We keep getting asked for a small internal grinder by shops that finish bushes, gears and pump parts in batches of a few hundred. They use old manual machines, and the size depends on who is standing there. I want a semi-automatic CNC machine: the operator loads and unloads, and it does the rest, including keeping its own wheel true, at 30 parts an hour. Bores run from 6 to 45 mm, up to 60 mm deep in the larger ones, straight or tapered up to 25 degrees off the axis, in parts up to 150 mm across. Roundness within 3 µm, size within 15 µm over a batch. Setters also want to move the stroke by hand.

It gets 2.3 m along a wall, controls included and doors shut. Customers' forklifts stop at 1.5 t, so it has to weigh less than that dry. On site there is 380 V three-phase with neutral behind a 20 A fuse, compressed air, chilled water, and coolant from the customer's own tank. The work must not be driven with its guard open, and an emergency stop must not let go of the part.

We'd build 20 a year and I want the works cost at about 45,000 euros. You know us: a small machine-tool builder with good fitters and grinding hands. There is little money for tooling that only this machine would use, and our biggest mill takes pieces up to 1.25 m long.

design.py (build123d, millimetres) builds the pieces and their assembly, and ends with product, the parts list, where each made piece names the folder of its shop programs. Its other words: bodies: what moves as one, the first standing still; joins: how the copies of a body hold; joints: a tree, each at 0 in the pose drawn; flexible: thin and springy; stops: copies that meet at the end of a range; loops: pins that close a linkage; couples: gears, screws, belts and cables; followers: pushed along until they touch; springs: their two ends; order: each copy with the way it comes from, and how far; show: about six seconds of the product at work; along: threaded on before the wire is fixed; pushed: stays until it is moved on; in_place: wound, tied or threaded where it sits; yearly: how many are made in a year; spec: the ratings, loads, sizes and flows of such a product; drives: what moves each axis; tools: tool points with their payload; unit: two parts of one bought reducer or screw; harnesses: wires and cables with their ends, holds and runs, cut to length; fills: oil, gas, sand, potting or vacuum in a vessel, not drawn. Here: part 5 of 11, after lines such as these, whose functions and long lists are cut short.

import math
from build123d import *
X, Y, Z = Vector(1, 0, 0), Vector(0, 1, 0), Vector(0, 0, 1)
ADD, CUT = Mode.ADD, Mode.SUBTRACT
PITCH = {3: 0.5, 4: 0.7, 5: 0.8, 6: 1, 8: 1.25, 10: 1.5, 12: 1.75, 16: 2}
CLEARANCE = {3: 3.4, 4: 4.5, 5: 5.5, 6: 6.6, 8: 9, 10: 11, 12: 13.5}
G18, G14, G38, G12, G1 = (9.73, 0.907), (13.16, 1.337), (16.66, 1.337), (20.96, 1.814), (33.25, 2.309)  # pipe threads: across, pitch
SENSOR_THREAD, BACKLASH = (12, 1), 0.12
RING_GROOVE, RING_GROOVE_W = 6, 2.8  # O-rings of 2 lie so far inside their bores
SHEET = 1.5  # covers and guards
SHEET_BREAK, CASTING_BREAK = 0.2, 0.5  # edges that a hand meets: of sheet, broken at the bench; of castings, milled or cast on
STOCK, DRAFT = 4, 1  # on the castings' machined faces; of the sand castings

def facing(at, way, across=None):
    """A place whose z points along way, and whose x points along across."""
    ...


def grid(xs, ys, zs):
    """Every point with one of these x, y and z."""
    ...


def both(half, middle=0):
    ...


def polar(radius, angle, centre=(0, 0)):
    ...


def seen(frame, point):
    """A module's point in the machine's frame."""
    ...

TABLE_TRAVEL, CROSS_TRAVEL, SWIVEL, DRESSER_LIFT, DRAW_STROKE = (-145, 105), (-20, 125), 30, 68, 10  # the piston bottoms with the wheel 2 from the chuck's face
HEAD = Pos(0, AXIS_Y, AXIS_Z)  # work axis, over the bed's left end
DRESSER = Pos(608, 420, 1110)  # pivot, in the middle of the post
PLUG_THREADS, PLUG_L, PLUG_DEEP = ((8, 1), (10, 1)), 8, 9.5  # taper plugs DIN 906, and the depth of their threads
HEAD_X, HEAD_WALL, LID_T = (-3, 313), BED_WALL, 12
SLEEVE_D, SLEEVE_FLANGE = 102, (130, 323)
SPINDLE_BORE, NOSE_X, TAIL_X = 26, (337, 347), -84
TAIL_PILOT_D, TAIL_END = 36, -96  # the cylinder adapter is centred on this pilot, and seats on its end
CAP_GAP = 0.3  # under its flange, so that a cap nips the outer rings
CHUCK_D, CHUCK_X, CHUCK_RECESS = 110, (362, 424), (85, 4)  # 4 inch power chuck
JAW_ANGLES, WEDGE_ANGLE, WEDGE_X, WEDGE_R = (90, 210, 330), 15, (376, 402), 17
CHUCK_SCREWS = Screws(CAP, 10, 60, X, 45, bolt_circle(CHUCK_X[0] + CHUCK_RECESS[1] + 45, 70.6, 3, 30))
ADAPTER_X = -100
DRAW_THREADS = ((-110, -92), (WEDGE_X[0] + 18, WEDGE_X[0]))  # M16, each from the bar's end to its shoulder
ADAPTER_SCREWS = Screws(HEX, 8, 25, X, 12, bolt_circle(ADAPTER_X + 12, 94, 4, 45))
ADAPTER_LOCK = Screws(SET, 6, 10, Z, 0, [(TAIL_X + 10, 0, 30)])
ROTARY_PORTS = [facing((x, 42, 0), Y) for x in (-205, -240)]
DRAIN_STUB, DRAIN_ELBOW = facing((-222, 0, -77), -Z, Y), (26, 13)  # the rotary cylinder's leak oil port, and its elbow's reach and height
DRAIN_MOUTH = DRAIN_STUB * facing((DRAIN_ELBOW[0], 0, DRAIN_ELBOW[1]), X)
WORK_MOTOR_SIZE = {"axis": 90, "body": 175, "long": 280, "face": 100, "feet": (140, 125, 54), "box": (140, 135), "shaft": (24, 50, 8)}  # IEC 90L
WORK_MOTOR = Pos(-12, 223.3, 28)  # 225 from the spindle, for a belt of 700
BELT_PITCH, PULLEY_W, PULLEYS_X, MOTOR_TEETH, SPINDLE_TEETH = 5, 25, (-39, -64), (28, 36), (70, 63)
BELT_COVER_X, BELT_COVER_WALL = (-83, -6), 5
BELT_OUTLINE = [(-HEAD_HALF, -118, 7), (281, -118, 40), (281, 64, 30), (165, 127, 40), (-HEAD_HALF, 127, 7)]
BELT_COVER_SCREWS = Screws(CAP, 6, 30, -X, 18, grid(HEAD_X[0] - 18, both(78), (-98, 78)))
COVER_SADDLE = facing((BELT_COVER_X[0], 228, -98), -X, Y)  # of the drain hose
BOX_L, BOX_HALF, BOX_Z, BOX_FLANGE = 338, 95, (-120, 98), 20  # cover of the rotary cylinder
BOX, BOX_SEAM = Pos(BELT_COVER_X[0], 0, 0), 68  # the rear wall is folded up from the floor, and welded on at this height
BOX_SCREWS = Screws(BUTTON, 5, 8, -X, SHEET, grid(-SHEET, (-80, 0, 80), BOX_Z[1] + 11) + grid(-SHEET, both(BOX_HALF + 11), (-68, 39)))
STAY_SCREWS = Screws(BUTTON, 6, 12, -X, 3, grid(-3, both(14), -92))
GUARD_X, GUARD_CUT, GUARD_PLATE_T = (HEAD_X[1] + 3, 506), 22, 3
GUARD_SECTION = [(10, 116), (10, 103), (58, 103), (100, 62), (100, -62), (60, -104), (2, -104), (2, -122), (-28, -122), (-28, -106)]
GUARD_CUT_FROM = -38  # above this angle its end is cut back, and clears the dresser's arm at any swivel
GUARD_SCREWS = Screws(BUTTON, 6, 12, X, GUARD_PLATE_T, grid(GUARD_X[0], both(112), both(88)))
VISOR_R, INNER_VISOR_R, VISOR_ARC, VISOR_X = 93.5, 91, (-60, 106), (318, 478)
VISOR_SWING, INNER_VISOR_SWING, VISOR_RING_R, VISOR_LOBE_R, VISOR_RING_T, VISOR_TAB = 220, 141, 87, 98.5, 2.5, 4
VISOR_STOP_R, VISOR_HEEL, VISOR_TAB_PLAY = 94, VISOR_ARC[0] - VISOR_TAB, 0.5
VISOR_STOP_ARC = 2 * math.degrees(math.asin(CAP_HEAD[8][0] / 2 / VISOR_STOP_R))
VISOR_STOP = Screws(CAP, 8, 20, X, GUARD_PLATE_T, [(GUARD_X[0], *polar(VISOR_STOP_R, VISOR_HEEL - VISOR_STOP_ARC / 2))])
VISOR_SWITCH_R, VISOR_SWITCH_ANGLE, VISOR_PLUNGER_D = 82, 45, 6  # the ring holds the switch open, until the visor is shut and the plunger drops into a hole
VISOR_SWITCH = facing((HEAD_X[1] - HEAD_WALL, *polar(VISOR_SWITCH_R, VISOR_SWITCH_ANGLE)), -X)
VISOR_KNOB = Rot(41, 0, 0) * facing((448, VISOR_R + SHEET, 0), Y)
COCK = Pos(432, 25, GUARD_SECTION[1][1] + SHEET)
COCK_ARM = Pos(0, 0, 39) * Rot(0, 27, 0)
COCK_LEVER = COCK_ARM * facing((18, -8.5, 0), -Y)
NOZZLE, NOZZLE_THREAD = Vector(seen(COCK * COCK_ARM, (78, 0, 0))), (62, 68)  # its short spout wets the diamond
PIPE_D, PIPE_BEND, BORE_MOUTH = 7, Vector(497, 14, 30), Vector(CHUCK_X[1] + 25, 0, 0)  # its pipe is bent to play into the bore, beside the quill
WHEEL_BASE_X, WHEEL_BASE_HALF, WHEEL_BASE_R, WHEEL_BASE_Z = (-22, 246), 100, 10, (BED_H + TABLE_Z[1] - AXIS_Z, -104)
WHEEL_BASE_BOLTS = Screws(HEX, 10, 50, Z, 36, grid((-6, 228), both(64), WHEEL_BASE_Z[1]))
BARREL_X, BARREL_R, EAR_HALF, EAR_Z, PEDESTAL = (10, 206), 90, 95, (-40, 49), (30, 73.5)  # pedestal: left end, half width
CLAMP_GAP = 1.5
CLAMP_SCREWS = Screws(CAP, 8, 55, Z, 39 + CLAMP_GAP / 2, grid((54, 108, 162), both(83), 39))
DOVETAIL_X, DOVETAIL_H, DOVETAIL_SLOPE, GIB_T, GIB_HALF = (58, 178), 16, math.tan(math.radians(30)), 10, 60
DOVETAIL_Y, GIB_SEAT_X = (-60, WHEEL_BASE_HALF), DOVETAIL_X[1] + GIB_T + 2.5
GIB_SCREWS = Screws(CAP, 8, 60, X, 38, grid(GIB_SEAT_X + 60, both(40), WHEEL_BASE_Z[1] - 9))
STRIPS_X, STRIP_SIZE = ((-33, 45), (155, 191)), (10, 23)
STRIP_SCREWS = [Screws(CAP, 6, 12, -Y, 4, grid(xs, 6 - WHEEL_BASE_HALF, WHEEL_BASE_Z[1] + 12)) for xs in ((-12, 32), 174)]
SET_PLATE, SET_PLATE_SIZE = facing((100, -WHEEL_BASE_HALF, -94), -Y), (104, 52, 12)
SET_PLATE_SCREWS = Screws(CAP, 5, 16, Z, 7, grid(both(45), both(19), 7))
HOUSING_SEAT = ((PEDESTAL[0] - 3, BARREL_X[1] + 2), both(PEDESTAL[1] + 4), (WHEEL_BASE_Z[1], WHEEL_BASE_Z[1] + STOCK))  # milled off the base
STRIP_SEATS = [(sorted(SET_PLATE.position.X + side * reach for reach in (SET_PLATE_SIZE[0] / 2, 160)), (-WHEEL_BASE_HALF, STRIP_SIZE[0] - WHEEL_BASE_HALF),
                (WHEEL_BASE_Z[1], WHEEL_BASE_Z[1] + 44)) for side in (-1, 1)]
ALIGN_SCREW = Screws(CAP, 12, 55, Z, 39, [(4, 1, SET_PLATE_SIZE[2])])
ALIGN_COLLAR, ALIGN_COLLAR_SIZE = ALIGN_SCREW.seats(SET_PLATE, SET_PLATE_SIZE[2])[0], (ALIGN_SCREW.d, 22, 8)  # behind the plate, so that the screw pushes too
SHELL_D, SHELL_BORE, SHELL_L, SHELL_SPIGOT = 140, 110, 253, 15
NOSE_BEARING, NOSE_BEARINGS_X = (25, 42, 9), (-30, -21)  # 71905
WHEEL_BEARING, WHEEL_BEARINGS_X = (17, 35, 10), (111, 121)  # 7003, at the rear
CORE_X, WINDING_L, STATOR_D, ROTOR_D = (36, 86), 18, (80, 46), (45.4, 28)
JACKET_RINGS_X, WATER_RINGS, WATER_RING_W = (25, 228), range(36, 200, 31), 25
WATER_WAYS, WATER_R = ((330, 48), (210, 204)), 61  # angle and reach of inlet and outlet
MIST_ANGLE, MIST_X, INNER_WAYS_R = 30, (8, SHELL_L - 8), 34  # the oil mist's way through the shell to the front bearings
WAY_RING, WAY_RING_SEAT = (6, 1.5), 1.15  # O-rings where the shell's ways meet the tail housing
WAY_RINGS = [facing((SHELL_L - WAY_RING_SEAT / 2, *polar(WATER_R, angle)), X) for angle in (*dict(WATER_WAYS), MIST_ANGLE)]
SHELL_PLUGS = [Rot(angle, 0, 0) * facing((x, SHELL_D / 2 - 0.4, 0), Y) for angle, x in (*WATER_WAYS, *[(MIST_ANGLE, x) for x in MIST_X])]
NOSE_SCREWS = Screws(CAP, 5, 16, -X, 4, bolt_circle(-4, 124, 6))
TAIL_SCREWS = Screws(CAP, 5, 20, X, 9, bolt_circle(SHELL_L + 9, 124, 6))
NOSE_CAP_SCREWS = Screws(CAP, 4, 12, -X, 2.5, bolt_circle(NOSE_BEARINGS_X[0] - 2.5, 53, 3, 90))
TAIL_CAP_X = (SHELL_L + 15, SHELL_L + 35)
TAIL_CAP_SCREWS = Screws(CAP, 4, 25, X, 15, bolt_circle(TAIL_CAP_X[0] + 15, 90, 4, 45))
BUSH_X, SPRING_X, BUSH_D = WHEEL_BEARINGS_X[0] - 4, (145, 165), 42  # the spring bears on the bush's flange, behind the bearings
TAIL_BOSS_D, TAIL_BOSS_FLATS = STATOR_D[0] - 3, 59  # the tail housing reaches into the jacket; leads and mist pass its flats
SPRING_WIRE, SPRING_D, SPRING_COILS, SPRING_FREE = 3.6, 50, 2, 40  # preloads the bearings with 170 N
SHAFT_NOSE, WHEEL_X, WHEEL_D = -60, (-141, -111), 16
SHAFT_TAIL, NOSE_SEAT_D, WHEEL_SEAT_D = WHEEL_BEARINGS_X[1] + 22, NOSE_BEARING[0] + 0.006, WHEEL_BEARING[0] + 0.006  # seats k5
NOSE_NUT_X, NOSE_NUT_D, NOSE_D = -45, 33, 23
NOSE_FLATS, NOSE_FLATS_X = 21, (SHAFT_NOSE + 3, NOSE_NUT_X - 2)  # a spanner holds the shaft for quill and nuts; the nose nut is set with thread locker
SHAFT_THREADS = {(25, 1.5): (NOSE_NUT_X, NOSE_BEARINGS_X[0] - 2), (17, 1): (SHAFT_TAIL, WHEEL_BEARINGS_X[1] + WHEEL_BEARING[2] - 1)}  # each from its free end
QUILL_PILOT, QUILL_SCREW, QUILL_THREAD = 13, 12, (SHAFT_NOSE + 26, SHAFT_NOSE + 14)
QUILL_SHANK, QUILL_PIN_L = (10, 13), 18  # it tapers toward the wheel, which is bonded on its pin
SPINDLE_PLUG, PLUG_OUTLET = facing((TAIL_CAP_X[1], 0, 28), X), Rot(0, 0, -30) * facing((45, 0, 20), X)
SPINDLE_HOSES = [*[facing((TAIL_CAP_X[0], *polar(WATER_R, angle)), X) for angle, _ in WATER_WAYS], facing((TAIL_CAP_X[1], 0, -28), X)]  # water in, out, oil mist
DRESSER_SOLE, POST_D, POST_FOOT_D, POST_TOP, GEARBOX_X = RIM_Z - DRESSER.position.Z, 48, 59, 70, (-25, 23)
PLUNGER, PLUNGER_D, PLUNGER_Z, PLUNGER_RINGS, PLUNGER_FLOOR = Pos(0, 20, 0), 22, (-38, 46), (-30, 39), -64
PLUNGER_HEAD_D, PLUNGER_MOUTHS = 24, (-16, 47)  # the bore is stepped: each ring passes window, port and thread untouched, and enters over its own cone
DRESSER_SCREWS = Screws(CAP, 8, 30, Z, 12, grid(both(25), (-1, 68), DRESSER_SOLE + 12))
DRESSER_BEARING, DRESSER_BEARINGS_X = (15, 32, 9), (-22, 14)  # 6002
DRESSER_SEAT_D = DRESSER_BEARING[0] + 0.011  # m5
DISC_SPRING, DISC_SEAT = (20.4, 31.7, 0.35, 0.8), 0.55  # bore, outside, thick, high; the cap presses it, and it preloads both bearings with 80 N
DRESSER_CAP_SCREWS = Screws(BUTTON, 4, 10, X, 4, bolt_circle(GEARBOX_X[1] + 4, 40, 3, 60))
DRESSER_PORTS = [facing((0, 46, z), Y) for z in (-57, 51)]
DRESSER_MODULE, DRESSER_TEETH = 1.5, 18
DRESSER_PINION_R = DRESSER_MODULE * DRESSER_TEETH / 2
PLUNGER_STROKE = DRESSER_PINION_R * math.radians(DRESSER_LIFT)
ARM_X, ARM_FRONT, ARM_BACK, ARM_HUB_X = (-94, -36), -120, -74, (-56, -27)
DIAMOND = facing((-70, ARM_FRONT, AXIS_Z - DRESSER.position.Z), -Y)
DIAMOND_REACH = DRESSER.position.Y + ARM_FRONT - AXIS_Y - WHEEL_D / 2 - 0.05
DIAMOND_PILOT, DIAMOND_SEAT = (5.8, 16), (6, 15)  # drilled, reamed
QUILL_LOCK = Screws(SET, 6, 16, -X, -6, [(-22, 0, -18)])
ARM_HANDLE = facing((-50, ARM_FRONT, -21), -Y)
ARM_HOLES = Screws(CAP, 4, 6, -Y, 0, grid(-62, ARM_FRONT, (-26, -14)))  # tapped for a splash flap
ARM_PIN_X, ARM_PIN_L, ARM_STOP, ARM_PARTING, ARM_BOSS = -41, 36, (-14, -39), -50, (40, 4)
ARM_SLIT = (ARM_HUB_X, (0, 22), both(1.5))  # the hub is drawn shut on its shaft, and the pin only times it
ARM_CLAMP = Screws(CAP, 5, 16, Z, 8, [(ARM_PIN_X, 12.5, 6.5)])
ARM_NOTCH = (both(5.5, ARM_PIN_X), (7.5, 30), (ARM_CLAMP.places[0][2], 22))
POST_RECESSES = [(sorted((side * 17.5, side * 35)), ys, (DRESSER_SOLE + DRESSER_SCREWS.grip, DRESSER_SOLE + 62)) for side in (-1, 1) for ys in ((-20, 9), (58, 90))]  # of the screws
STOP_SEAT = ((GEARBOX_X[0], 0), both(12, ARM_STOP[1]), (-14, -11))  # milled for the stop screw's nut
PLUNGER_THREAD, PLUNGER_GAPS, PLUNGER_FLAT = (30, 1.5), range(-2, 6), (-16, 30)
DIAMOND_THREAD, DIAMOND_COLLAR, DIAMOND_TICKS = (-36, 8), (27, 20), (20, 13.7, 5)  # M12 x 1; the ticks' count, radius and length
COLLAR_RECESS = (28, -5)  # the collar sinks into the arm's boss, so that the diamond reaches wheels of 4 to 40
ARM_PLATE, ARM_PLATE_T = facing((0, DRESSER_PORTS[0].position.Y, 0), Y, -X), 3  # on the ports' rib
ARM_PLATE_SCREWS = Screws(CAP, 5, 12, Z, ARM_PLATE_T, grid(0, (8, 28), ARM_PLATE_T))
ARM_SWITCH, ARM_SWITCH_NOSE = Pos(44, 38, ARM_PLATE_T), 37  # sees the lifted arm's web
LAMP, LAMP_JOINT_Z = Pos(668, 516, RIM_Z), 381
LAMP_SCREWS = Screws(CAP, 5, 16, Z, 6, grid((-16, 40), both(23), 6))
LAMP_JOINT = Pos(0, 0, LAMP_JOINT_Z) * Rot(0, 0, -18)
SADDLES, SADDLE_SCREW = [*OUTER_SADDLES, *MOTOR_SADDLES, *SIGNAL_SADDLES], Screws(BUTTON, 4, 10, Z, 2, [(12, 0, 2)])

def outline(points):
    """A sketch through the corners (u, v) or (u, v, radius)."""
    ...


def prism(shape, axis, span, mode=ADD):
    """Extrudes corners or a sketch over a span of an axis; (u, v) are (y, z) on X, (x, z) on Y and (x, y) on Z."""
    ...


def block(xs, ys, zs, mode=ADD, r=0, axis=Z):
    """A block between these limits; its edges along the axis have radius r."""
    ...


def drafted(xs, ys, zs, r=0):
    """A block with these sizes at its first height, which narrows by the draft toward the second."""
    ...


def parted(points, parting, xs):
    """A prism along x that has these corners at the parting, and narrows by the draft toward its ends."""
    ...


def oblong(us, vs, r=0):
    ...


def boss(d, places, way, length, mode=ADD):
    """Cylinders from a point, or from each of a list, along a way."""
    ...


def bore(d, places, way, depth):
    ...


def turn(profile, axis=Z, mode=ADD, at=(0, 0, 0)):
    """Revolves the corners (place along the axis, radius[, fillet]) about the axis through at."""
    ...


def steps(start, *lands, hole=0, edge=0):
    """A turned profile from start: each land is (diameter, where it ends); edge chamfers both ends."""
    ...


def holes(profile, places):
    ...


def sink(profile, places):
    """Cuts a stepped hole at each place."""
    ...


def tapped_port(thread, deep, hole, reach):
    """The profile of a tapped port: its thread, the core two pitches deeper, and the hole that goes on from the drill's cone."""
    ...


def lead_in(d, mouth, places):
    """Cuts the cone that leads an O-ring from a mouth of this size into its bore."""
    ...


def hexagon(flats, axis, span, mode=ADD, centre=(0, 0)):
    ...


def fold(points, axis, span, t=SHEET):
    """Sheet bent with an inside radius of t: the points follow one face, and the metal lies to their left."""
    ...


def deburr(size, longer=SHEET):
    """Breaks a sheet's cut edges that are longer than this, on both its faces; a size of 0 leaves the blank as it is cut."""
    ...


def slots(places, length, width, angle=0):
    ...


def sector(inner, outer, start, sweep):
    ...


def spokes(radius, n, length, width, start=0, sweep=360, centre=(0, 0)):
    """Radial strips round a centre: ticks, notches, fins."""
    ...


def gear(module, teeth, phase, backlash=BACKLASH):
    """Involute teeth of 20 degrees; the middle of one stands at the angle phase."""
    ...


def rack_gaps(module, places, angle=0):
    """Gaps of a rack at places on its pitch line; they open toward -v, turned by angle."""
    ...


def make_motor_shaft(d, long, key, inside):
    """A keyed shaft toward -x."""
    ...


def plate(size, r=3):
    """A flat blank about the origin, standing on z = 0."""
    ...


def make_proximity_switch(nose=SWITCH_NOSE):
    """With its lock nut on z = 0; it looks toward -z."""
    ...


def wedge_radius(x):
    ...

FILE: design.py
def make_chuck_body():
    with BuildPart() as way:
        block((387.9, CHUCK_X[1]), (0, CHUCK_D), both(8.05))
        block((405.95, 414.05), (0, CHUCK_D), both(12.05))
    with BuildPart() as chuck:
        turn(steps(CHUCK_X[0], (CHUCK_D, CHUCK_X[1]), edge=1.5), X)
        turn(steps(CHUCK_X[0], (CHUCK_RECESS[0], CHUCK_X[0] + CHUCK_RECESS[1]), (44, WEDGE_X[1])), X, CUT)
        add([Rot(angle, 0, 0) * way.part for angle in JAW_ANGLES], mode=CUT)
        CHUCK_SCREWS.clear(sunk=14)
    return chuck.part


def make_chuck_wedge():
    with BuildPart() as way:
        prism([*[(x, wedge_radius(x)) for x in WEDGE_X], (WEDGE_X[1], 25), (WEDGE_X[0], 25)], Z, both(8.05))
        prism([(x, wedge_radius(x) + up) for x, up in zip((*WEDGE_X, *WEDGE_X[::-1]), (0, 0, 3.1, 3.1))], Z, both(11.05))
    with BuildPart() as wedge:
        turn(steps(WEDGE_X[0], (43.92, WEDGE_X[1])), X)
        add([Rot(angle, 0, 0) * way.part for angle in JAW_ANGLES], mode=CUT)
        bore(16, (WEDGE_X[0], 0, 0), X, 20)
    return wedge.part


def make_chuck_jaw():
    """Master jaw with its soft top jaw, along +y."""
    face, rim = CHUCK_X[1], CHUCK_D / 2
    with BuildPart() as jaw:
        prism([*[(x, wedge_radius(x) + 0.05) for x in (388, WEDGE_X[1])], (face + 1, wedge_radius(WEDGE_X[1]) + 0.05), (face + 1, rim - 1), (388, rim - 1)], Z, both(8))
        prism([(x, wedge_radius(x) + up) for x, up in ((388, 0.05), (400, 0.05), (400, 3.05), (388, 3.05))], Z, both(11))  # hooks into the wedge
        block((406, 414), (14, rim - 2), both(12))
        prism([(9, -3), (14, -11), (rim + 2, -11), (rim + 2, 11), (14, 11), (9, 3)], X, (face + 1, face + 25))
        bore(13, grid(face + 25, (28, 44), 0), -X, 4)
    return jaw.part


def make_draw_bar():
    (tail, rear), (nose, front) = DRAW_THREADS
    with BuildPart() as bar:
        turn(steps(tail, (16, rear - 4), (13, rear), (22, front), (13, front + 4), (16, nose), edge=1), X)
    return bar.part


def make_cylinder_adapter():
    with BuildPart() as adapter:
        turn(steps(ADAPTER_X - 4, (49.97, ADAPTER_X), (112, ADAPTER_X + 12), (60, PULLEYS_X[1] - 0.1), edge=1), X)
        turn(steps(ADAPTER_X - 4, (27, TAIL_END), (TAIL_PILOT_D, TAIL_X - 4), (40.5, TAIL_X), (40, PULLEYS_X[1])), X, CUT)
        ADAPTER_SCREWS.clear()
        ADAPTER_LOCK.tap(through=12)
    return adapter.part


def make_rotary_body():
    with BuildPart() as body:
        turn(steps(-262, (48, -252), (39.94, -172), (112, ADAPTER_X), edge=2), X)
        turn(steps(-150 - DRAW_STROKE, (80, -122), (25.06, ADAPTER_X - 5), (50, ADAPTER_X)), X, CUT)
        ADAPTER_SCREWS.tap(through=16)
    return body.part


def make_rotary_piston():
    with BuildPart() as piston:
        turn(steps(-150, (79.94, -122), (25, -92)), X)
        bore(16, (-92, 0, 0), -X, 22)
    return piston.part


def make_rotary_distributor():
    x, _, z = DRAIN_STUB.position
    with BuildPart() as housing:
        turn(steps(-270, (80, -172.2), edge=3), X)
        block((-256, -189), (0, ROTARY_PORTS[0].position.Y), both(14))
        boss(16, (x, 0, 0), -Z, -z)
        sink(steps(z, (6, -10), (G18[0], 0)), [DRAIN_STUB])
        turn(steps(-262.2, (48.1, -251.9), (40, -172)), X, CUT)
        sink(steps(-13, (G14[0], 0)), ROTARY_PORTS)
    return housing.part


def make_cylinder_stay():
    """Keeps the distributor from turning."""
    fork = DRAIN_STUB.position.X - BOX.position.X
    with BuildPart() as stay:
        fold([(0, -104), (0, -72), (fork - 14, -72)], Y, both(24), 3)
        prism(slots([(fork - 12, 0)], 44, 16.6), Z, (-76, -71), CUT)
        STAY_SCREWS.clear()
    return stay.part


def tip_radius(teeth):
    return (BELT_PITCH * teeth / math.pi - 1.14) / 2


def make_pulley(teeth, hole, key):
    r = tip_radius(teeth)
    with BuildPart() as pulley:
        turn(steps(0, (2 * r, PULLEY_W), hole=hole), X)
        prism(spokes(r, teeth, 4.2, 2.6), X, (0, PULLEY_W), CUT)
        if teeth in MOTOR_TEETH:
            for x in (0, PULLEY_W - 2):
                turn(steps(x, (2 * r + 6, x + 2), hole=hole), X)
        block((0, PULLEY_W), both(key / 2), (0, hole / 2 + 3.3), CUT)
    return pulley.part

def make_belt():
    motor = Vector(WORK_MOTOR.position.Y, WORK_MOTOR.position.Z)
    large, small = tip_radius(SPINDLE_TEETH[0]), tip_radius(MOTOR_TEETH[0])
    toward, spread = math.degrees(math.atan2(motor.Y, motor.X)), math.degrees(math.acos((large - small) / motor.length))
    with BuildPart() as belt:
        for back, mode in ((1.7, ADD), (0.02, CUT)):
            with BuildSketch(Plane.YZ):
                with BuildLine():
                    first = CenterArc((0, 0), large + back, toward + spread, 360 - 2 * spread)
                    second = CenterArc(motor, small + back, toward - spread, 2 * spread)
                    Line(first @ 1, second @ 0)
                    Line(second @ 1, first @ 0)
                make_face()
            extrude(amount=7.5, both=True, mode=mode)
    return belt.part


def make_work_motor_shaft():
    d, long, key = WORK_MOTOR_SIZE["shaft"]
    with BuildPart() as shaft:
        add(Pos(-2, 0, 0) * make_motor_shaft(d, long - 0.5, key, 250))
        boss(30, (-2, 0, 0), X, 1.8)
        bore(8, (-2 - long, 0, 0), X, 22)
    return shaft.part


def make_belt_back_plate():
    with BuildPart() as back:
        prism(offset(outline(BELT_OUTLINE), -2, mode=Mode.PRIVATE), X, (BELT_COVER_X[1], HEAD_X[0]))
        bore(108, (HEAD_X[0], 0, 0), -X, 3)
        motor = WORK_MOTOR.position
        prism(slots([(motor.Y + 50, motor.Z)], 214, 108), X, (BELT_COVER_X[1], HEAD_X[0]), CUT)
        BELT_COVER_SCREWS.clear()
    return back.part


def belt_cover_casting(stock):
    face, rim = BELT_COVER_X[0], BELT_COVER_X[1] + stock
    with BuildPart() as core:
        prism(offset(outline(BELT_OUTLINE), -BELT_COVER_WALL, mode=Mode.PRIVATE), X, (face + 7, rim))
        fillet(core.edges().group_by(Axis.X)[0], 1.5)
    with BuildPart() as cover:
        prism(BELT_OUTLINE, X, (face, rim))
        fillet(cover.edges().group_by(Axis.X)[0], 3)
        add(core.part, mode=CUT)
        boss(22, [(rim, y, z) for _, y, z in BELT_COVER_SCREWS.places], -X, rim - face)
        bore(124, (face, 0, 0), X, 7)
    return cover.part


def make_belt_cover():
    with BuildPart() as cover:
        add(belt_cover_casting(0))
        BELT_COVER_SCREWS.clear(sunk=70)
        BOX_SCREWS.tap(BOX, 9)
        STAY_SCREWS.tap(BOX, 7)
        SADDLE_SCREW.tap(COVER_SADDLE, 7)
    return cover.part


def make_cylinder_cover(edge=SHEET_BREAK):
    (low, top), bend = BOX_Z, 2 * SHEET
    with BuildPart() as cover:
        fold([(BOX_HALF, BOX_SEAM), (BOX_HALF, top), (-BOX_HALF, top), (-BOX_HALF, low)], X, (bend - BOX_L, -bend - SHEET))
        fold([(-SHEET, top + BOX_FLANGE), (-SHEET, top), (-BOX_L, top), (-BOX_L, low)], Y, both(BOX_HALF - bend))
        fold([(-BOX_L, -BOX_HALF), (-SHEET, -BOX_HALF), (-SHEET, -BOX_HALF - BOX_FLANGE)], Z, (low + 8, top - bend - SHEET))
        BOX_SCREWS.clear()
        deburr(edge)
    return cover.part


def make_cylinder_cover_floor(edge=SHEET_BREAK):
    low, bend, (x, _, z) = BOX_Z[0], 2 * SHEET, DRAIN_MOUTH.position - BOX.position
    with BuildPart() as floor:
        fold([(SHEET - BOX_HALF, low), (BOX_HALF, low), (BOX_HALF, BOX_SEAM)], X, (SHEET - BOX_L, -bend - SHEET))
        fold([(-SHEET, BOX_HALF + BOX_FLANGE), (-SHEET, BOX_HALF), (SHEET - BOX_L, BOX_HALF)], Z, (low + 8, BOX_SEAM))
        prism(slots([(x, 0)], 76, 36), Y, (0, BOX_HALF), CUT)  # for the hoses
        bore(20, (x, 0, z), Y, BOX_HALF)
        BOX_SCREWS.clear()
        deburr(edge)
    return floor.part


def make_guard_plate():
    with BuildPart() as back:
        block((0, GUARD_PLATE_T), both(124), (-124, 118), r=8, axis=X)
        bore(SLEEVE_FLANGE[0] + 1, (0, 0, 0), X, GUARD_PLATE_T)
        bore(CLEARANCE[SENSOR_THREAD[0]], (0, *polar(VISOR_SWITCH_R, VISOR_SWITCH_ANGLE)), X, GUARD_PLATE_T)
        for screws in (GUARD_SCREWS, VISOR_STOP):
            screws.clear(Pos(-HEAD_X[1], 0, 0))
    return back.part


def make_chuck_guard(edge=SHEET_BREAK):
    long = GUARD_X[1] - GUARD_X[0]
    with BuildPart() as guard:
        fold(GUARD_SECTION, X, (0, long))
        prism([(long, -40), (long - GUARD_CUT, -40), (long - GUARD_CUT, 40), (long, 54)], Z, both(130), CUT)  # clears the nozzle and the hand
        prism(sector(CHUCK_D / 2, 150, GUARD_CUT_FROM, 90 - GUARD_CUT_FROM), X, (long - GUARD_CUT, long), CUT)
        bore(10.5, seen(COCK, (-GUARD_X[0], 0, 0)), -Z, SHEET)
        deburr(edge)
    return guard.part


def visor_ring(*lobes):
    """A ring on the sleeve's flange; each lobe has its radius, and the angles that it lies between."""
    turn(steps(0, (2 * VISOR_RING_R, VISOR_RING_T), hole=SLEEVE_FLANGE[0] + 0.3), X)
    for radius, start, stop in lobes:
        prism(sector(VISOR_RING_R - 1, radius, start, stop - start), X, (0, VISOR_RING_T))


def make_visor_ring():
    with BuildPart() as ring:
        visor_ring((VISOR_LOBE_R, VISOR_HEEL, VISOR_HEEL + 360 - VISOR_STOP_ARC - VISOR_SWING))
        bore(VISOR_PLUNGER_D, (0, *polar(VISOR_SWITCH_R, VISOR_SWITCH_ANGLE - VISOR_SWING)), X, VISOR_RING_T)
    return ring.part


def make_inner_visor_ring():
    first, last = VISOR_ARC[0], sum(VISOR_ARC)
    with BuildPart() as ring:
        visor_ring((VISOR_LOBE_R, VISOR_HEEL, first - VISOR_TAB_PLAY), (INNER_VISOR_R, VISOR_HEEL, last),
                   (VISOR_LOBE_R, last + VISOR_SWING - INNER_VISOR_SWING + VISOR_TAB_PLAY, VISOR_HEEL + 360 - VISOR_STOP_ARC - INNER_VISOR_SWING))
    return ring.part


def visor_leaf(radius):
    prism(sector(radius, radius + SHEET, *VISOR_ARC), X, (VISOR_RING_T, VISOR_X[1] - VISOR_X[0]))


def make_visor():
    with BuildPart() as visor:
        visor_leaf(VISOR_R)
        sink(steps(-3, (4, 1)), [Pos(-VISOR_X[0], 0, 0) * VISOR_KNOB])
    return visor.part


def make_inner_visor():
    with BuildPart() as visor:
        visor_leaf(INNER_VISOR_R)
    return visor.part


def make_visor_switch():
    """With its lock nut on z = 0, and its plunger pressed in."""
    tip, r = VISOR_SWITCH.position.X - VISOR_X[0], VISOR_PLUNGER_D / 2
    with BuildPart() as switch:
        add(make_proximity_switch(-tip - 2.5))
        turn([(tip, 0), (tip, r, r - 0.5), (tip + 3, r), (tip + 3, 0)])
    return switch.part


def make_visor_knob():
    with BuildPart() as knob:
        turn([(-SHEET, 0), (-SHEET, 2), (0, 2), (0, 5), (2, 5), (3, 7), (6, 7, 1.5), (6, 0)])
    return knob.part


def make_cock_body():
    """Stand, hose tail and ball cock."""
    with BuildPart() as arm:
        turn(steps(0, (13, 12), (17, 38), (10, 68)), X)
    with BuildPart() as cock:
        turn(steps(-SHEET - 3.5, (10, 0), (14, 46), edge=0.5))
        hexagon(19, Z, (0, 9))
        boss(13, (0, -8, COCK_ARM.position.Z), Y, 36)
        add(COCK_ARM * arm.part)
        sink(steps(-9, (6.1, 0)), [COCK_LEVER])
        bore(8, (0, -4, COCK_ARM.position.Z), Y, 32)
        sink(steps(0, (7, 68)), [COCK_ARM * facing((0, 0, 0), X)])
    return cock.part


def make_panel_nut(d):
    with BuildPart() as nut:
        hexagon(d + 4, Z, (0, 3))
        Hole(d / 2)
    return nut.part


def make_cock_lever():
    with BuildPart() as lever:
        boss(6, (0, 0, -8), Z, 9)
        prism(slots([(12, 0)], 37, 12), Z, (0.2, 6))
    return lever.part


def make_nozzle():
    diamond = Vector(seen(HEAD.inverse() * DRESSER * DIAMOND, (0, 0, DIAMOND_REACH)))
    arm, spout = COCK * COCK_ARM * facing((0, 0, 0), X), Plane(NOZZLE, z_dir=diamond - NOZZLE).location * Pos(0, 0, 4)
    start = NOZZLE - COCK_ARM.x_axis.direction * 4
    with BuildLine() as pipe:
        FilletPolyline(start, PIPE_BEND, PIPE_BEND + (BORE_MOUTH - PIPE_BEND) * 0.3, radius=2 * PIPE_D)
    section = Plane(start, z_dir=PIPE_BEND - start)
    with BuildPart() as nozzle:
        add(holes([(62, 0), (62, 8), (70, 12, 4), (88, 12, 6), (88, 0)], [arm]))
        add(holes([(0, 0), (0, 5), (20, 2), (20, 0)], [Pos(X * 3) * spout]))
        for d, mode in ((PIPE_D, ADD), (PIPE_D - 2, CUT)):
            with BuildSketch(section):
                Circle(d / 2)
            sweep(path=pipe.wire(), mode=mode)
        sink(steps(62, (10, 68), (14, 84)), [arm])
        sink(steps(-4, (2, 20)), [Pos(X * 3) * spout])
    return nozzle.part


# ---- Wheelhead

def wheelhead_base_casting():
    (sole, top), front = WHEEL_BASE_Z, -WHEEL_BASE_HALF
    with BuildPart() as base:
        drafted(WHEEL_BASE_X, (front - STOCK, WHEEL_BASE_HALF), (sole - STOCK, top), WHEEL_BASE_R)
        drafted((WHEEL_BASE_X[0] + 1, STRIPS_X[1][1]), (front + STRIP_SIZE[0] - 3, front + 21), (top, top + STRIP_SIZE[1]), 3)
        drafted(both(SET_PLATE_SIZE[0] / 2 + 3, SET_PLATE.position.X), (front - 3, front + 21), (top, SET_PLATE.position.Z + SET_PLATE_SIZE[1] / 2), 3)
        drafted(HOUSING_SEAT[0], (front + 15, HOUSING_SEAT[1][1]), HOUSING_SEAT[2], 6)
        run_out = oblong((DOVETAIL_X[0] - 14, DOVETAIL_X[1] + GIB_T + 14), (HOUSING_SEAT[1][0] - 0.5, DOVETAIL_Y[0] + 1), 4)  # of the dovetail cutter
        extrude(Pos(0, 0, top + STOCK) * outline(run_out), amount=DOVETAIL_H + STOCK + 2, dir=-Z, taper=2 * DRAFT, mode=CUT)
    return base.part


def flank(x, side, *depths):
    """Points (x, z) at these depths on a flank of the dovetail, which starts at x and spreads to that side."""
    return [(x + side * depth * DOVETAIL_SLOPE, WHEEL_BASE_Z[1] - depth) for depth in depths]


def dovetail_groove():
    return flank(DOVETAIL_X[0], -1, -1, DOVETAIL_H) + flank(DOVETAIL_X[1] + GIB_T, 1, DOVETAIL_H, -1)


def dovetail_rebates():
    """What is milled off the housing's sole on each side of its tenon."""
    return [[*flank(x, side, 0, 2 * DOVETAIL_H), (x + side * 40, WHEEL_BASE_Z[1] - 2 * DOVETAIL_H), (x + side * 40, WHEEL_BASE_Z[1])] for x, side in zip(DOVETAIL_X, (-1, 1))]


def make_wheelhead_base():
    with BuildPart() as base:
        add(wheelhead_base_casting())
        block(WHEEL_BASE_X, both(WHEEL_BASE_HALF), (WHEEL_BASE_Z[0], 0), Mode.INTERSECT)
        block(*HOUSING_SEAT, CUT)
        for seat in STRIP_SEATS:
            block(*seat, CUT, 3, Y)
        WHEEL_BASE_BOLTS.clear()
        prism(dovetail_groove(), Y, DOVETAIL_Y, CUT)
        GIB_SCREWS.clear()
        GIB_SCREWS.tap(through=GIB_SCREWS.length - GIB_SCREWS.grip)
        ALIGN_SCREW.clear(SET_PLATE)
        sink(steps(-ALIGN_COLLAR_SIZE[2] - 1, (ALIGN_COLLAR_SIZE[1] + 2, 0)), [ALIGN_COLLAR])
        SET_PLATE_SCREWS.tap(SET_PLATE)
        for screws in STRIP_SCREWS:
            screws.tap(through=11)
    return base.part


def drafted_ends(parting, far):
    """Trims a clamp half to its parting, and drafts its ends from there."""
    lean = abs(far - parting) * math.tan(math.radians(DRAFT))
    prism([(BARREL_X[0], parting), (BARREL_X[1], parting), (BARREL_X[1] - lean, far), (BARREL_X[0] + lean, far)], Y, both(EAR_HALF), Mode.INTERSECT)


def clamp_core(parting, side):
    """The core of a clamp half's bore, with a print at each end; it lies on that side of the parting."""
    r, (front, back) = (SHELL_D - STOCK) / 2, BARREL_X
    with BuildPart() as core:
        turn([(front - 24, 0), (front - 24, r, 5), (back + 24, r, 5), (back + 24, 0)], X, at=(0, 0, parting - side * 2))
        prism([(front - 24, parting), (back + 24, parting), (back + 18, side * r), (front - 18, side * r)], Y, both(r), Mode.INTERSECT)
    return core.part


def wheelhead_housing_casting():
    (left, half), parting, sole = PEDESTAL, STOCK - CLAMP_GAP / 2, WHEEL_BASE_Z[1] - STOCK
    ears = [(EAR_HALF, parting, 0), (EAR_HALF - 1, EAR_Z[0], 3), (50, EAR_Z[0] - 14, 0)]
    with BuildPart() as housing:
        turn(steps(BARREL_X[0], (2 * BARREL_R - 16, BARREL_X[1])), X)
        prism(ears + [(-y, z, r) for y, z, r in ears[::-1]], X, BARREL_X)
        drafted((left - 1, BARREL_X[1]), both(half + 1), (EAR_Z[0], sole), 5)
        drafted_ends(parting, sole)
        drafted((DOVETAIL_X[0] - 14, DOVETAIL_X[1] + 14), both(half - 2), (sole, sole + 1 - DOVETAIL_H), 5)
        fillet(housing.edges().filter_by_position(Axis.Z, EAR_Z[0] - 8, EAR_Z[0] - 4).sort_by(SortBy.LENGTH)[-2:], 3)
        add(clamp_core(parting, -1), mode=CUT)
    return housing.part


def make_wheelhead_housing():
    with BuildPart() as housing:
        add(wheelhead_housing_casting())
        block(BARREL_X, both(EAR_HALF), (WHEEL_BASE_Z[1] + 1 - DOVETAIL_H, -CLAMP_GAP / 2), Mode.INTERSECT)
        for rebate in dovetail_rebates():
            prism(rebate, Y, both(EAR_HALF), CUT)
        bore(SHELL_D, (BARREL_X[0], 0, 0), X, SHELL_L)
        CLAMP_SCREWS.tap()
        bore(CLAMP_SCREWS.d - PITCH[CLAMP_SCREWS.d], CLAMP_SCREWS.places, -Z, 2 * EAR_Z[1])
        ALIGN_SCREW.tap(SET_PLATE)
        ALIGN_SCREW.clear(SET_PLATE)
    return housing.part


def gib_section():
    return flank(DOVETAIL_X[1], 1, 0.5, DOVETAIL_H) + flank(DOVETAIL_X[1] + GIB_T, 1, DOVETAIL_H, 0.5)


def make_wheelhead_gib():
    with BuildPart() as gib:
        prism(gib_section(), Y, both(GIB_HALF))
        bore(GIB_SCREWS.d + 0.5, [(GIB_SEAT_X, y, z) for _, y, z in GIB_SCREWS.places], X, GIB_T)  # seats of the screws' tips
    return gib.part


def wheelhead_cap_casting():
    parting = CLAMP_GAP / 2 - STOCK
    with BuildPart() as cap:
        turn([(BARREL_X[0], 0), (BARREL_X[0], BARREL_R, 5), (BARREL_X[1], BARREL_R, 5), (BARREL_X[1], 0)], X)
        prism([(-EAR_HALF, parting), (1 - EAR_HALF, EAR_Z[1], 3), (EAR_HALF - 1, EAR_Z[1], 3), (EAR_HALF, parting)], X, BARREL_X)
        fillet(cap.edges().filter_by(Axis.X).filter_by_position(Axis.Z, *both(0.01, EAR_Z[1])).sort_by(Axis.Y)[1:3], 3)
        drafted_ends(parting, BARREL_R + 1)
        for corner in cap.edges().filter_by(GeomType.LINE).filter_by(lambda edge: abs((edge % 0.5).Z) > 0.99):  # the ears' corners are broken
            foot, head = sorted((corner @ 0, corner @ 1), key=lambda point: point.Z)
            extrude(Pos(foot) * outline([polar(CASTING_BREAK, 90 * k) for k in range(4)]), amount=EAR_Z[1] - parting, dir=head - foot, mode=CUT)
        add(clamp_core(parting, 1), mode=CUT)
    return cap.part


def make_wheelhead_cap():
    with BuildPart() as cap:
        add(wheelhead_cap_casting())
        block(BARREL_X, both(EAR_HALF), (-BARREL_R, CLAMP_GAP / 2), CUT)
        bore(SHELL_D, (BARREL_X[0], 0, 0), X, SHELL_L)
        CLAMP_SCREWS.clear(sunk=20)
    return cap.part


def stop_strip(k):
    with BuildPart() as strip:
        block((0, STRIPS_X[k][1] - STRIPS_X[k][0]), (0, STRIP_SIZE[0]), (0, STRIP_SIZE[1]))
        STRIP_SCREWS[k].clear(Pos(-STRIPS_X[k][0], WHEEL_BASE_HALF, -WHEEL_BASE_Z[1]), 6)
    return strip.part


def make_long_strip():
    return stop_strip(0)


def make_short_strip():
    return stop_strip(1)


def make_align_plate():
    with BuildPart() as thrust:
        plate(SET_PLATE_SIZE, 2)
        SET_PLATE_SCREWS.clear(sunk=5)
        ALIGN_SCREW.clear()
    return thrust.part


def make_spindle_shell():
    with BuildPart() as shell:
        turn(steps(0, (SHELL_D, SHELL_L), hole=SHELL_BORE), X)
        chamfer(shell.edges().filter_by(GeomType.CIRCLE), 0.8)
        for angle, x in (*WATER_WAYS, (MIST_ANGLE, MIST_X[0])):
            bore(5, (x, *polar(WATER_R, angle)), X, SHELL_L)
        sink(steps(-WAY_RING_SEAT / 2, (WAY_RING[0] + 2 * WAY_RING[1], WAY_RING_SEAT)), WAY_RINGS)
        sink(steps(-16, (7, -8.5), (PLUG_THREADS[0][0], 1)), SHELL_PLUGS)
        NOSE_SCREWS.tap()
        TAIL_SCREWS.tap()
    return shell.part


def make_water_jacket():
    with BuildPart() as jacket:
        turn(steps(SHELL_SPIGOT, (SHELL_BORE - 0.04, SHELL_L - SHELL_SPIGOT), edge=1.5), X)
        turn(steps(0, (STATOR_D[0], CORE_X[1]), (STATOR_D[0] - 3, SHELL_L)), X, CUT)
        for x in JACKET_RINGS_X:
            turn(steps(x - 2, (SHELL_D, x + 2), hole=SHELL_BORE - 5), X, CUT)
        for k, x in enumerate(WATER_RINGS):
            turn(steps(x, (SHELL_D, x + WATER_RING_W), hole=SHELL_BORE - 12), X, CUT)
            if k:  # the water crosses each land, above and below in turn
                block((x - 7, x + 1), both(30), [(-1) ** (k + 1) * z for z in (SHELL_BORE / 2 - 5, SHELL_D)], CUT)
    return jacket.part


def make_nose_housing():
    front, rim, spigot = NOSE_BEARINGS_X[0] + CAP_GAP, SHELL_D / 2 - 0.5, SHELL_BORE / 2 - 0.01
    with BuildPart() as housing:
        turn([(front, 0), (front, 34, 2), (-7, 54), (-7, rim, 2), (0, rim), (0, spigot), (SHELL_SPIGOT, spigot, 1), (SHELL_SPIGOT, 0)], X)
        turn(steps(front, (NOSE_BEARING[1], NOSE_BEARINGS_X[1] + NOSE_BEARING[2]), (38, MIST_X[0] + 3), (32, SHELL_SPIGOT)), X, CUT)
        bore(4, (MIST_X[0], 0, 0), (0, *polar(1, MIST_ANGLE)), SHELL_D / 2)  # oil mist to the front bearings
        NOSE_SCREWS.clear(sunk=7)
        NOSE_CAP_SCREWS.tap()
    return housing.part


def make_nose_cap():
    back, front, gap = NOSE_BEARINGS_X[0], NOSE_NUT_X + 4, NOSE_NUT_D + 0.4
    with BuildPart() as cap:
        turn([(back, 0), (back, 33), (back - 5, 33), (front, 20), (front, 0)], X)
        turn(steps(front, (gap, back - 9), (37, back - 7), (gap, back - 5.5), (37, back - 3.5), (gap, back - 2), (38, back)), X, CUT)  # labyrinth
        NOSE_CAP_SCREWS.clear(sunk=9)
    return cap.part


def make_tail_housing():
    with BuildPart() as housing:
        turn(steps(BUSH_X, (TAIL_BOSS_D - 0.2, SHELL_L - SHELL_SPIGOT), (SHELL_BORE - 0.02, SHELL_L), (SHELL_D - 1, TAIL_CAP_X[0]), edge=1), X)
        turn(steps(BUSH_X, (BUSH_D, SPRING_X[0]), (SPRING_D + 2, TAIL_CAP_X[0])), X, CUT)
        for side in (-1, 1):
            block((BUSH_X, SHELL_L - SHELL_SPIGOT), both(TAIL_BOSS_D), (side * TAIL_BOSS_FLATS / 2, side * TAIL_BOSS_D), CUT)
        bore(8, (SHELL_L - SHELL_SPIGOT, 0, INNER_WAYS_R), X, 2 * SHELL_SPIGOT)  # the winding's leads
        # The oil mist parts under the tail cap: through the rear bearings, and by the shell's way to the front ones
        bore(5, (MIST_X[1] - 3, *polar(INNER_WAYS_R, MIST_ANGLE)), X, 2 * SHELL_SPIGOT)
        bore(4, (MIST_X[1], *polar(INNER_WAYS_R, MIST_ANGLE)), (0, *polar(1, MIST_ANGLE)), SHELL_D / 2)
        # It leaves the motor's room at the bottom
        bore(5, (SHELL_L - SHELL_SPIGOT, 0, -INNER_WAYS_R), X, SHELL_SPIGOT + 10)
        bore(4, (SHELL_L + 7, 0, -INNER_WAYS_R), -Z, SHELL_D / 2)
        sink(tapped_port(G18, 9.5, 5, SHELL_SPIGOT), SPINDLE_HOSES[:2])
        TAIL_SCREWS.clear(sunk=7)
        TAIL_CAP_SCREWS.tap()
    return housing.part


def make_tail_cap():
    with BuildPart() as cap:
        turn([(TAIL_CAP_X[0], 39), (TAIL_CAP_X[0], 52), (TAIL_CAP_X[1], 52, 2), (TAIL_CAP_X[1], 0), (TAIL_CAP_X[0] + 10, 0), (TAIL_CAP_X[0] + 10, 39)], X)
        sink(steps(-10, (20, 0)), [SPINDLE_PLUG])
        sink(steps(-10, (G18[0], 0)), SPINDLE_HOSES[2:])
        TAIL_CAP_SCREWS.clear(sunk=6)
    return cap.part


def make_spindle_plug():
    with BuildPart() as plug:
        turn(steps(-8, (20, 0), (40, 8), (30, 12), (36, 28), (24, 34), edge=1))
        boss(15, PLUG_OUTLET.position, -PLUG_OUTLET.z_axis.direction, 40)
    return plug.part


def make_preload_bush():
    with BuildPart() as bush:
        turn(steps(BUSH_X, (BUSH_D - 0.02, SPRING_X[0] + 4), (BUSH_D - 0.5, SPRING_X[1]), (SPRING_D + 1, SPRING_X[1] + 6), edge=0.5), X)
        turn(steps(BUSH_X, (30, WHEEL_BEARINGS_X[0]), (WHEEL_BEARING[1], WHEEL_BEARINGS_X[1] + WHEEL_BEARING[2] + 1), (WHEEL_BEARING[1] + 1, SHELL_L)), X, CUT)
    return bush.part


def make_preload_spring():
    with BuildPart() as spring:
        turn(steps(0, (SPRING_D, SPRING_X[1] - SPRING_X[0]), hole=SPRING_D - 2 * SPRING_WIRE))
    return spring.part


def make_wheel_shaft():
    ((nose, _), (_, first)), ((tail, _), (_, last)) = SHAFT_THREADS.items()
    with BuildPart() as shaft:
        turn(steps(SHAFT_NOSE, (NOSE_D, NOSE_NUT_X), (nose, first), (NOSE_SEAT_D, NOSE_BEARINGS_X[1] + NOSE_BEARING[2]), (31, CORE_X[0]), (ROTOR_D[1] + 0.04, CORE_X[1]),
                   (27, WHEEL_BEARINGS_X[0] - 2), (22, WHEEL_BEARINGS_X[0]), (WHEEL_SEAT_D, last), (tail, SHAFT_TAIL), edge=0.7), X)
        turn(steps(SHAFT_NOSE, (QUILL_PILOT, SHAFT_NOSE + 12), (QUILL_SCREW, QUILL_THREAD[0] + 3), (10.2, QUILL_THREAD[0] + 7)), X, CUT)
        for side in (-1, 1):
            block(NOSE_FLATS_X, both(NOSE_D), (side * NOSE_FLATS / 2, side * NOSE_D), CUT)
    return shaft.part


def make_nose_nut():
    back = NOSE_BEARINGS_X[0]
    with BuildPart() as nut:
        turn(steps(NOSE_NUT_X, (NOSE_NUT_D, back - 1), (30.5, back), hole=NOSE_BEARING[0], edge=0.4), X)
        bore(NOSE_BEARING[0] + 0.5, (back, 0, 0), -X, 3)
        for side in (-1, 1):
            block((NOSE_NUT_X, NOSE_NUT_X + 5), both(NOSE_NUT_D), (side * 15, side * NOSE_NUT_D), CUT)
    return nut.part


def make_quill():
    (thin, thick), (end, neck), tip = QUILL_SHANK, QUILL_THREAD, WHEEL_X[1] - QUILL_PIN_L
    pilot, screw = QUILL_PILOT / 2 - 0.005, QUILL_SCREW / 2
    with BuildPart() as quill:
        turn([(tip, 0), (tip, 2.96), (WHEEL_X[1], 2.96), (WHEEL_X[1], thin / 2), (SHAFT_NOSE - 13, thick / 2), (SHAFT_NOSE - 9, NOSE_D / 2), (SHAFT_NOSE, NOSE_D / 2),
              (SHAFT_NOSE, pilot), (neck - 3, pilot), (neck - 3, screw - 1.25), (neck, screw - 1.25), (neck, screw), (end - 1.2, screw), (end, screw - 1.2), (end, 0)], X)
        for side in (-1, 1):
            block((SHAFT_NOSE - 14, SHAFT_NOSE - 3), both(NOSE_D), (side * 9.5, side * NOSE_D), CUT)
    return quill.part


def make_stator():
    with BuildPart() as stator:
        turn(steps(CORE_X[0], (STATOR_D[0] + 0.03, CORE_X[1]), hole=STATOR_D[1]), X)
        for x, way in zip(CORE_X, (-1, 1)):  # potted end windings
            turn([(x, 25), (x + way * WINDING_L, 25, 4), (x + way * WINDING_L, 37, 4), (x, 37)], X)
    return stator.part


# ---- Dresser and lamp

def dresser_post_casting():
    sole, top, r = DRESSER_SOLE, POST_TOP + STOCK, POST_D / 2
    with BuildPart() as post:
        parted(oblong((-10, 80), (sole - STOCK, sole + 15)), 0, both(34))
        block(both(34), (-10, 80), (sole - STOCK, sole + 15), Mode.INTERSECT, 6)
        turn([(sole + 10, 0), (sole + 10, POST_FOOT_D / 2), (sole + 34, POST_FOOT_D / 2, 20), (sole + 56, r, 40), (top - 1, r), (top, 0)], at=tuple(PLUNGER.position))
        parted(oblong((-25, 28), both(26), 8), 0, (GEARBOX_X[0], GEARBOX_X[1] + STOCK))
        parted(oblong((20, DRESSER_PORTS[0].position.Y + STOCK), (-70, POST_TOP - 6)), 0, both(10))
        parted(oblong((ARM_STOP[1] - 10, -15), (-26, STOP_SEAT[2][1])), 0, GEARBOX_X[:1])
    return post.part


def make_dresser_post():
    (d, pitch), (lower, upper) = PLUNGER_THREAD, PLUNGER_MOUTHS
    with BuildPart() as post:
        add(dresser_post_casting())
        block(both(40), both(90), (DRESSER_SOLE, POST_TOP), Mode.INTERSECT)
        block((GEARBOX_X[1], 30), both(50), both(28), CUT)
        block(both(12), (DRESSER_PORTS[0].position.Y, 60), (-75, POST_TOP), CUT)
        block(*STOP_SEAT, CUT)
        for recess in POST_RECESSES:
            block(*recess, CUT, 3, X)
        turn(steps(PLUNGER_FLOOR, (PLUNGER_D, lower), (PLUNGER_HEAD_D, upper), (d - pitch, POST_TOP - 13), (d, POST_TOP)), mode=CUT, at=tuple(PLUNGER.position))
        lead_in(PLUNGER_D, PLUNGER_HEAD_D, [PLUNGER * Pos(0, 0, lower)])
        lead_in(PLUNGER_HEAD_D, d - pitch, [PLUNGER * Pos(0, 0, upper)])
        turn(steps(GEARBOX_X[0], (16, DRESSER_BEARINGS_X[0] - 1), (26, DRESSER_BEARINGS_X[0]), (DRESSER_BEARING[1], 30)), X, CUT)
        sink(tapped_port(G18, 9, 5, 20), DRESSER_PORTS)
        bore(6, (*ARM_STOP, -26), Z, 14)
        DRESSER_SCREWS.clear()
        DRESSER_CAP_SCREWS.tap()
        ARM_PLATE_SCREWS.tap(ARM_PLATE)
    return post.part


def make_rack_piston():
    d = PLUNGER_D - 0.04
    with BuildPart() as piston:
        turn(steps(PLUNGER_FLOOR + PLUNGER_STROKE, (10, PLUNGER_Z[0]), (d, PLUNGER_FLAT[1]), (PLUNGER_HEAD_D - 0.04, PLUNGER_Z[1]), edge=1))
        for z, size in zip(PLUNGER_RINGS, (PLUNGER_D, PLUNGER_HEAD_D)):
            turn(oblong(both(RING_GROOVE_W / 2, z), (size / 2 - 1.65, size)), mode=CUT)
        line = DRESSER_PINION_R - PLUNGER.position.Y
        block(both(d), (-d, line - DRESSER_MODULE), PLUNGER_FLAT, CUT)
        prism(rack_gaps(DRESSER_MODULE, [(line, k * math.pi * DRESSER_MODULE) for k in PLUNGER_GAPS], -90), X, both(d), CUT)
    return piston.part

def make_dresser_shaft():
    seat = DRESSER_SEAT_D
    with BuildPart() as shaft:
        turn(steps(ARM_HUB_X[0], (DRESSER_BEARING[0] - 0.01, DRESSER_BEARINGS_X[0]), (seat, DRESSER_BEARINGS_X[0] + DRESSER_BEARING[2]), (19, DRESSER_BEARINGS_X[1]), (seat, GEARBOX_X[1]), edge=0.5), X)
        prism(gear(DRESSER_MODULE, DRESSER_TEETH, 0), X, both(10))
        bore(5, (ARM_PIN_X, 0, -10), Z, 20)
    return shaft.part


def make_dresser_cap():
    with BuildPart() as cap:
        turn(steps(0, (POST_D, 4)), X)
        turn(steps(0, (DRESSER_BEARING[1], DISC_SEAT)), X, CUT)
        DRESSER_CAP_SCREWS.clear(Pos(-GEARBOX_X[1], 0, 0))
    return cap.part


def make_disc_spring():
    inside, outside, thick, high = DISC_SPRING
    with BuildPart() as disc:
        turn([(0, outside / 2), (thick, outside / 2), (high, inside / 2), (high - thick, inside / 2)], X)
    return disc.part


def make_dresser_sensor_plate():
    u, v, _ = ARM_SWITCH.position
    with BuildPart() as holder:
        prism([(-9, 0, 3), (12, 0, 3), (u + 13, v - 12, 6), (u + 13, v + 13, 6), (u - 14, v + 13, 6), (12, v - 1, 6), (-9, v - 1, 3)], Z, (0, ARM_PLATE_T))
        bore(SENSOR_THREAD[0], (u, v, 0), Z, ARM_PLATE_T)
        ARM_PLATE_SCREWS.clear()
    return holder.part


def dresser_arm_casting():
    (x, _, z), r = DIAMOND.position, ARM_BOSS[0] / 2 + 3
    with BuildPart() as pad:
        parted(oblong((ARM_FRONT - ARM_BOSS[1] - STOCK, ARM_FRONT + 2), both(r, z)), ARM_PARTING, [x - r + 1])
        block((x - r + 1, 0), (ARM_FRONT - 10, ARM_BACK), both(r, z), Mode.INTERSECT, r - 2, Y)
    with BuildPart() as arm:
        parted([(ARM_FRONT, -33, 4), (ARM_FRONT, 75, 22), (ARM_BACK, 75, 10), (ARM_BACK, -33, 4)], ARM_PARTING, ARM_X)
        prism([(ARM_X[0] + 6, -33), (ARM_X[0], 30), (ARM_X[0], 75, 14), (ARM_X[1], 75, 13), (ARM_X[1], -33)], Y, (ARM_FRONT, ARM_BACK), Mode.INTERSECT)
        parted([(ARM_BACK - 6, -20), (20, -20, 19), (20, 20, 19), (-22, 20), (ARM_BACK - 6, 44)], ARM_PARTING, (ARM_HUB_X[0], ARM_HUB_X[1] + STOCK))
        add(pad.part)
    return arm.part


def make_dresser_arm():
    d, high = ARM_BOSS
    with BuildPart() as arm:
        add(dresser_arm_casting())
        split(bisect_by=Plane.YZ.offset(ARM_HUB_X[1]), keep=Keep.BOTTOM)
        sink([(high, 0), (high, d / 2), (0, d / 2), (0, d), (20, d), (20, 0)], [DIAMOND])
        sink(steps(-48, (12, COLLAR_RECESS[1]), (COLLAR_RECESS[0], high)), [DIAMOND])  # M12 x 1
        sink(steps(-18, (6.8, -15), (8, 0)), [ARM_HANDLE])
        QUILL_LOCK.tap(DIAMOND, 24)
        ARM_HOLES.tap()
        bore(15, (ARM_HUB_X[1], 0, 0), -X, 30)
        bore(5, (ARM_PIN_X, 0, -20), Z, 40)
        block(*ARM_SLIT, CUT)
        block(*ARM_NOTCH, CUT, 4)
        ARM_CLAMP.clear()
        ARM_CLAMP.tap(through=20)
        bore(8, (ARM_HUB_X[1], ARM_STOP[1], 0), -X, 30)
    return arm.part


def make_diamond_quill():
    """Turned by its graduated collar, it sets the diamond: 0.05 a tick."""
    (tail, collar), (count, radius, long) = DIAMOND_THREAD, DIAMOND_TICKS
    with BuildPart() as quill:
        turn(steps(tail, (12, collar - 3), (10.5, collar), DIAMOND_COLLAR, (12, DIAMOND_REACH - 10), edge=1))
        bore(1, [(*polar(radius, 360 * k / count), DIAMOND_COLLAR[1]) for k in range(count)], -Z, long)
        for d, deep in (DIAMOND_PILOT, DIAMOND_SEAT):
            bore(d, (0, 0, DIAMOND_REACH - 10), -Z, deep)
    return quill.part


def make_diamond():
    with BuildPart() as nib:
        turn([(-25, 0), (-25, 3.01), (-4, 3.01), (0, 0)])
    return nib.part


def make_dresser_plug():
    with BuildPart() as plug:
        turn(steps(-11, (PLUNGER_THREAD[0], 0), (36, 4)))
        hexagon(17, Z, (-4, 4), CUT)
    return plug.part


def make_lamp_stand():
    with BuildPart() as fork:
        turn([(-20, 0), (-20, 19, 9), (20, 19, 9), (20, 0)], X)
        turn(steps(-6, (40, 6), hole=8), X, CUT)
        block(both(9), both(7), (-30, -17.5))
    with BuildPart() as stand:
        block((-24, 48), both(30), (0, LAMP_SCREWS.grip), r=6)
        prism([(-14, 0), (36, 0), (22, 40, 8), (-14, 40, 6)], Y, both(16))
        turn(steps(0, (18, 70), (13, LAMP_JOINT_Z - 46), (17, LAMP_JOINT_Z - 24)))
        add(LAMP_JOINT * fork.part)
        LAMP_SCREWS.clear()
    return stand.part
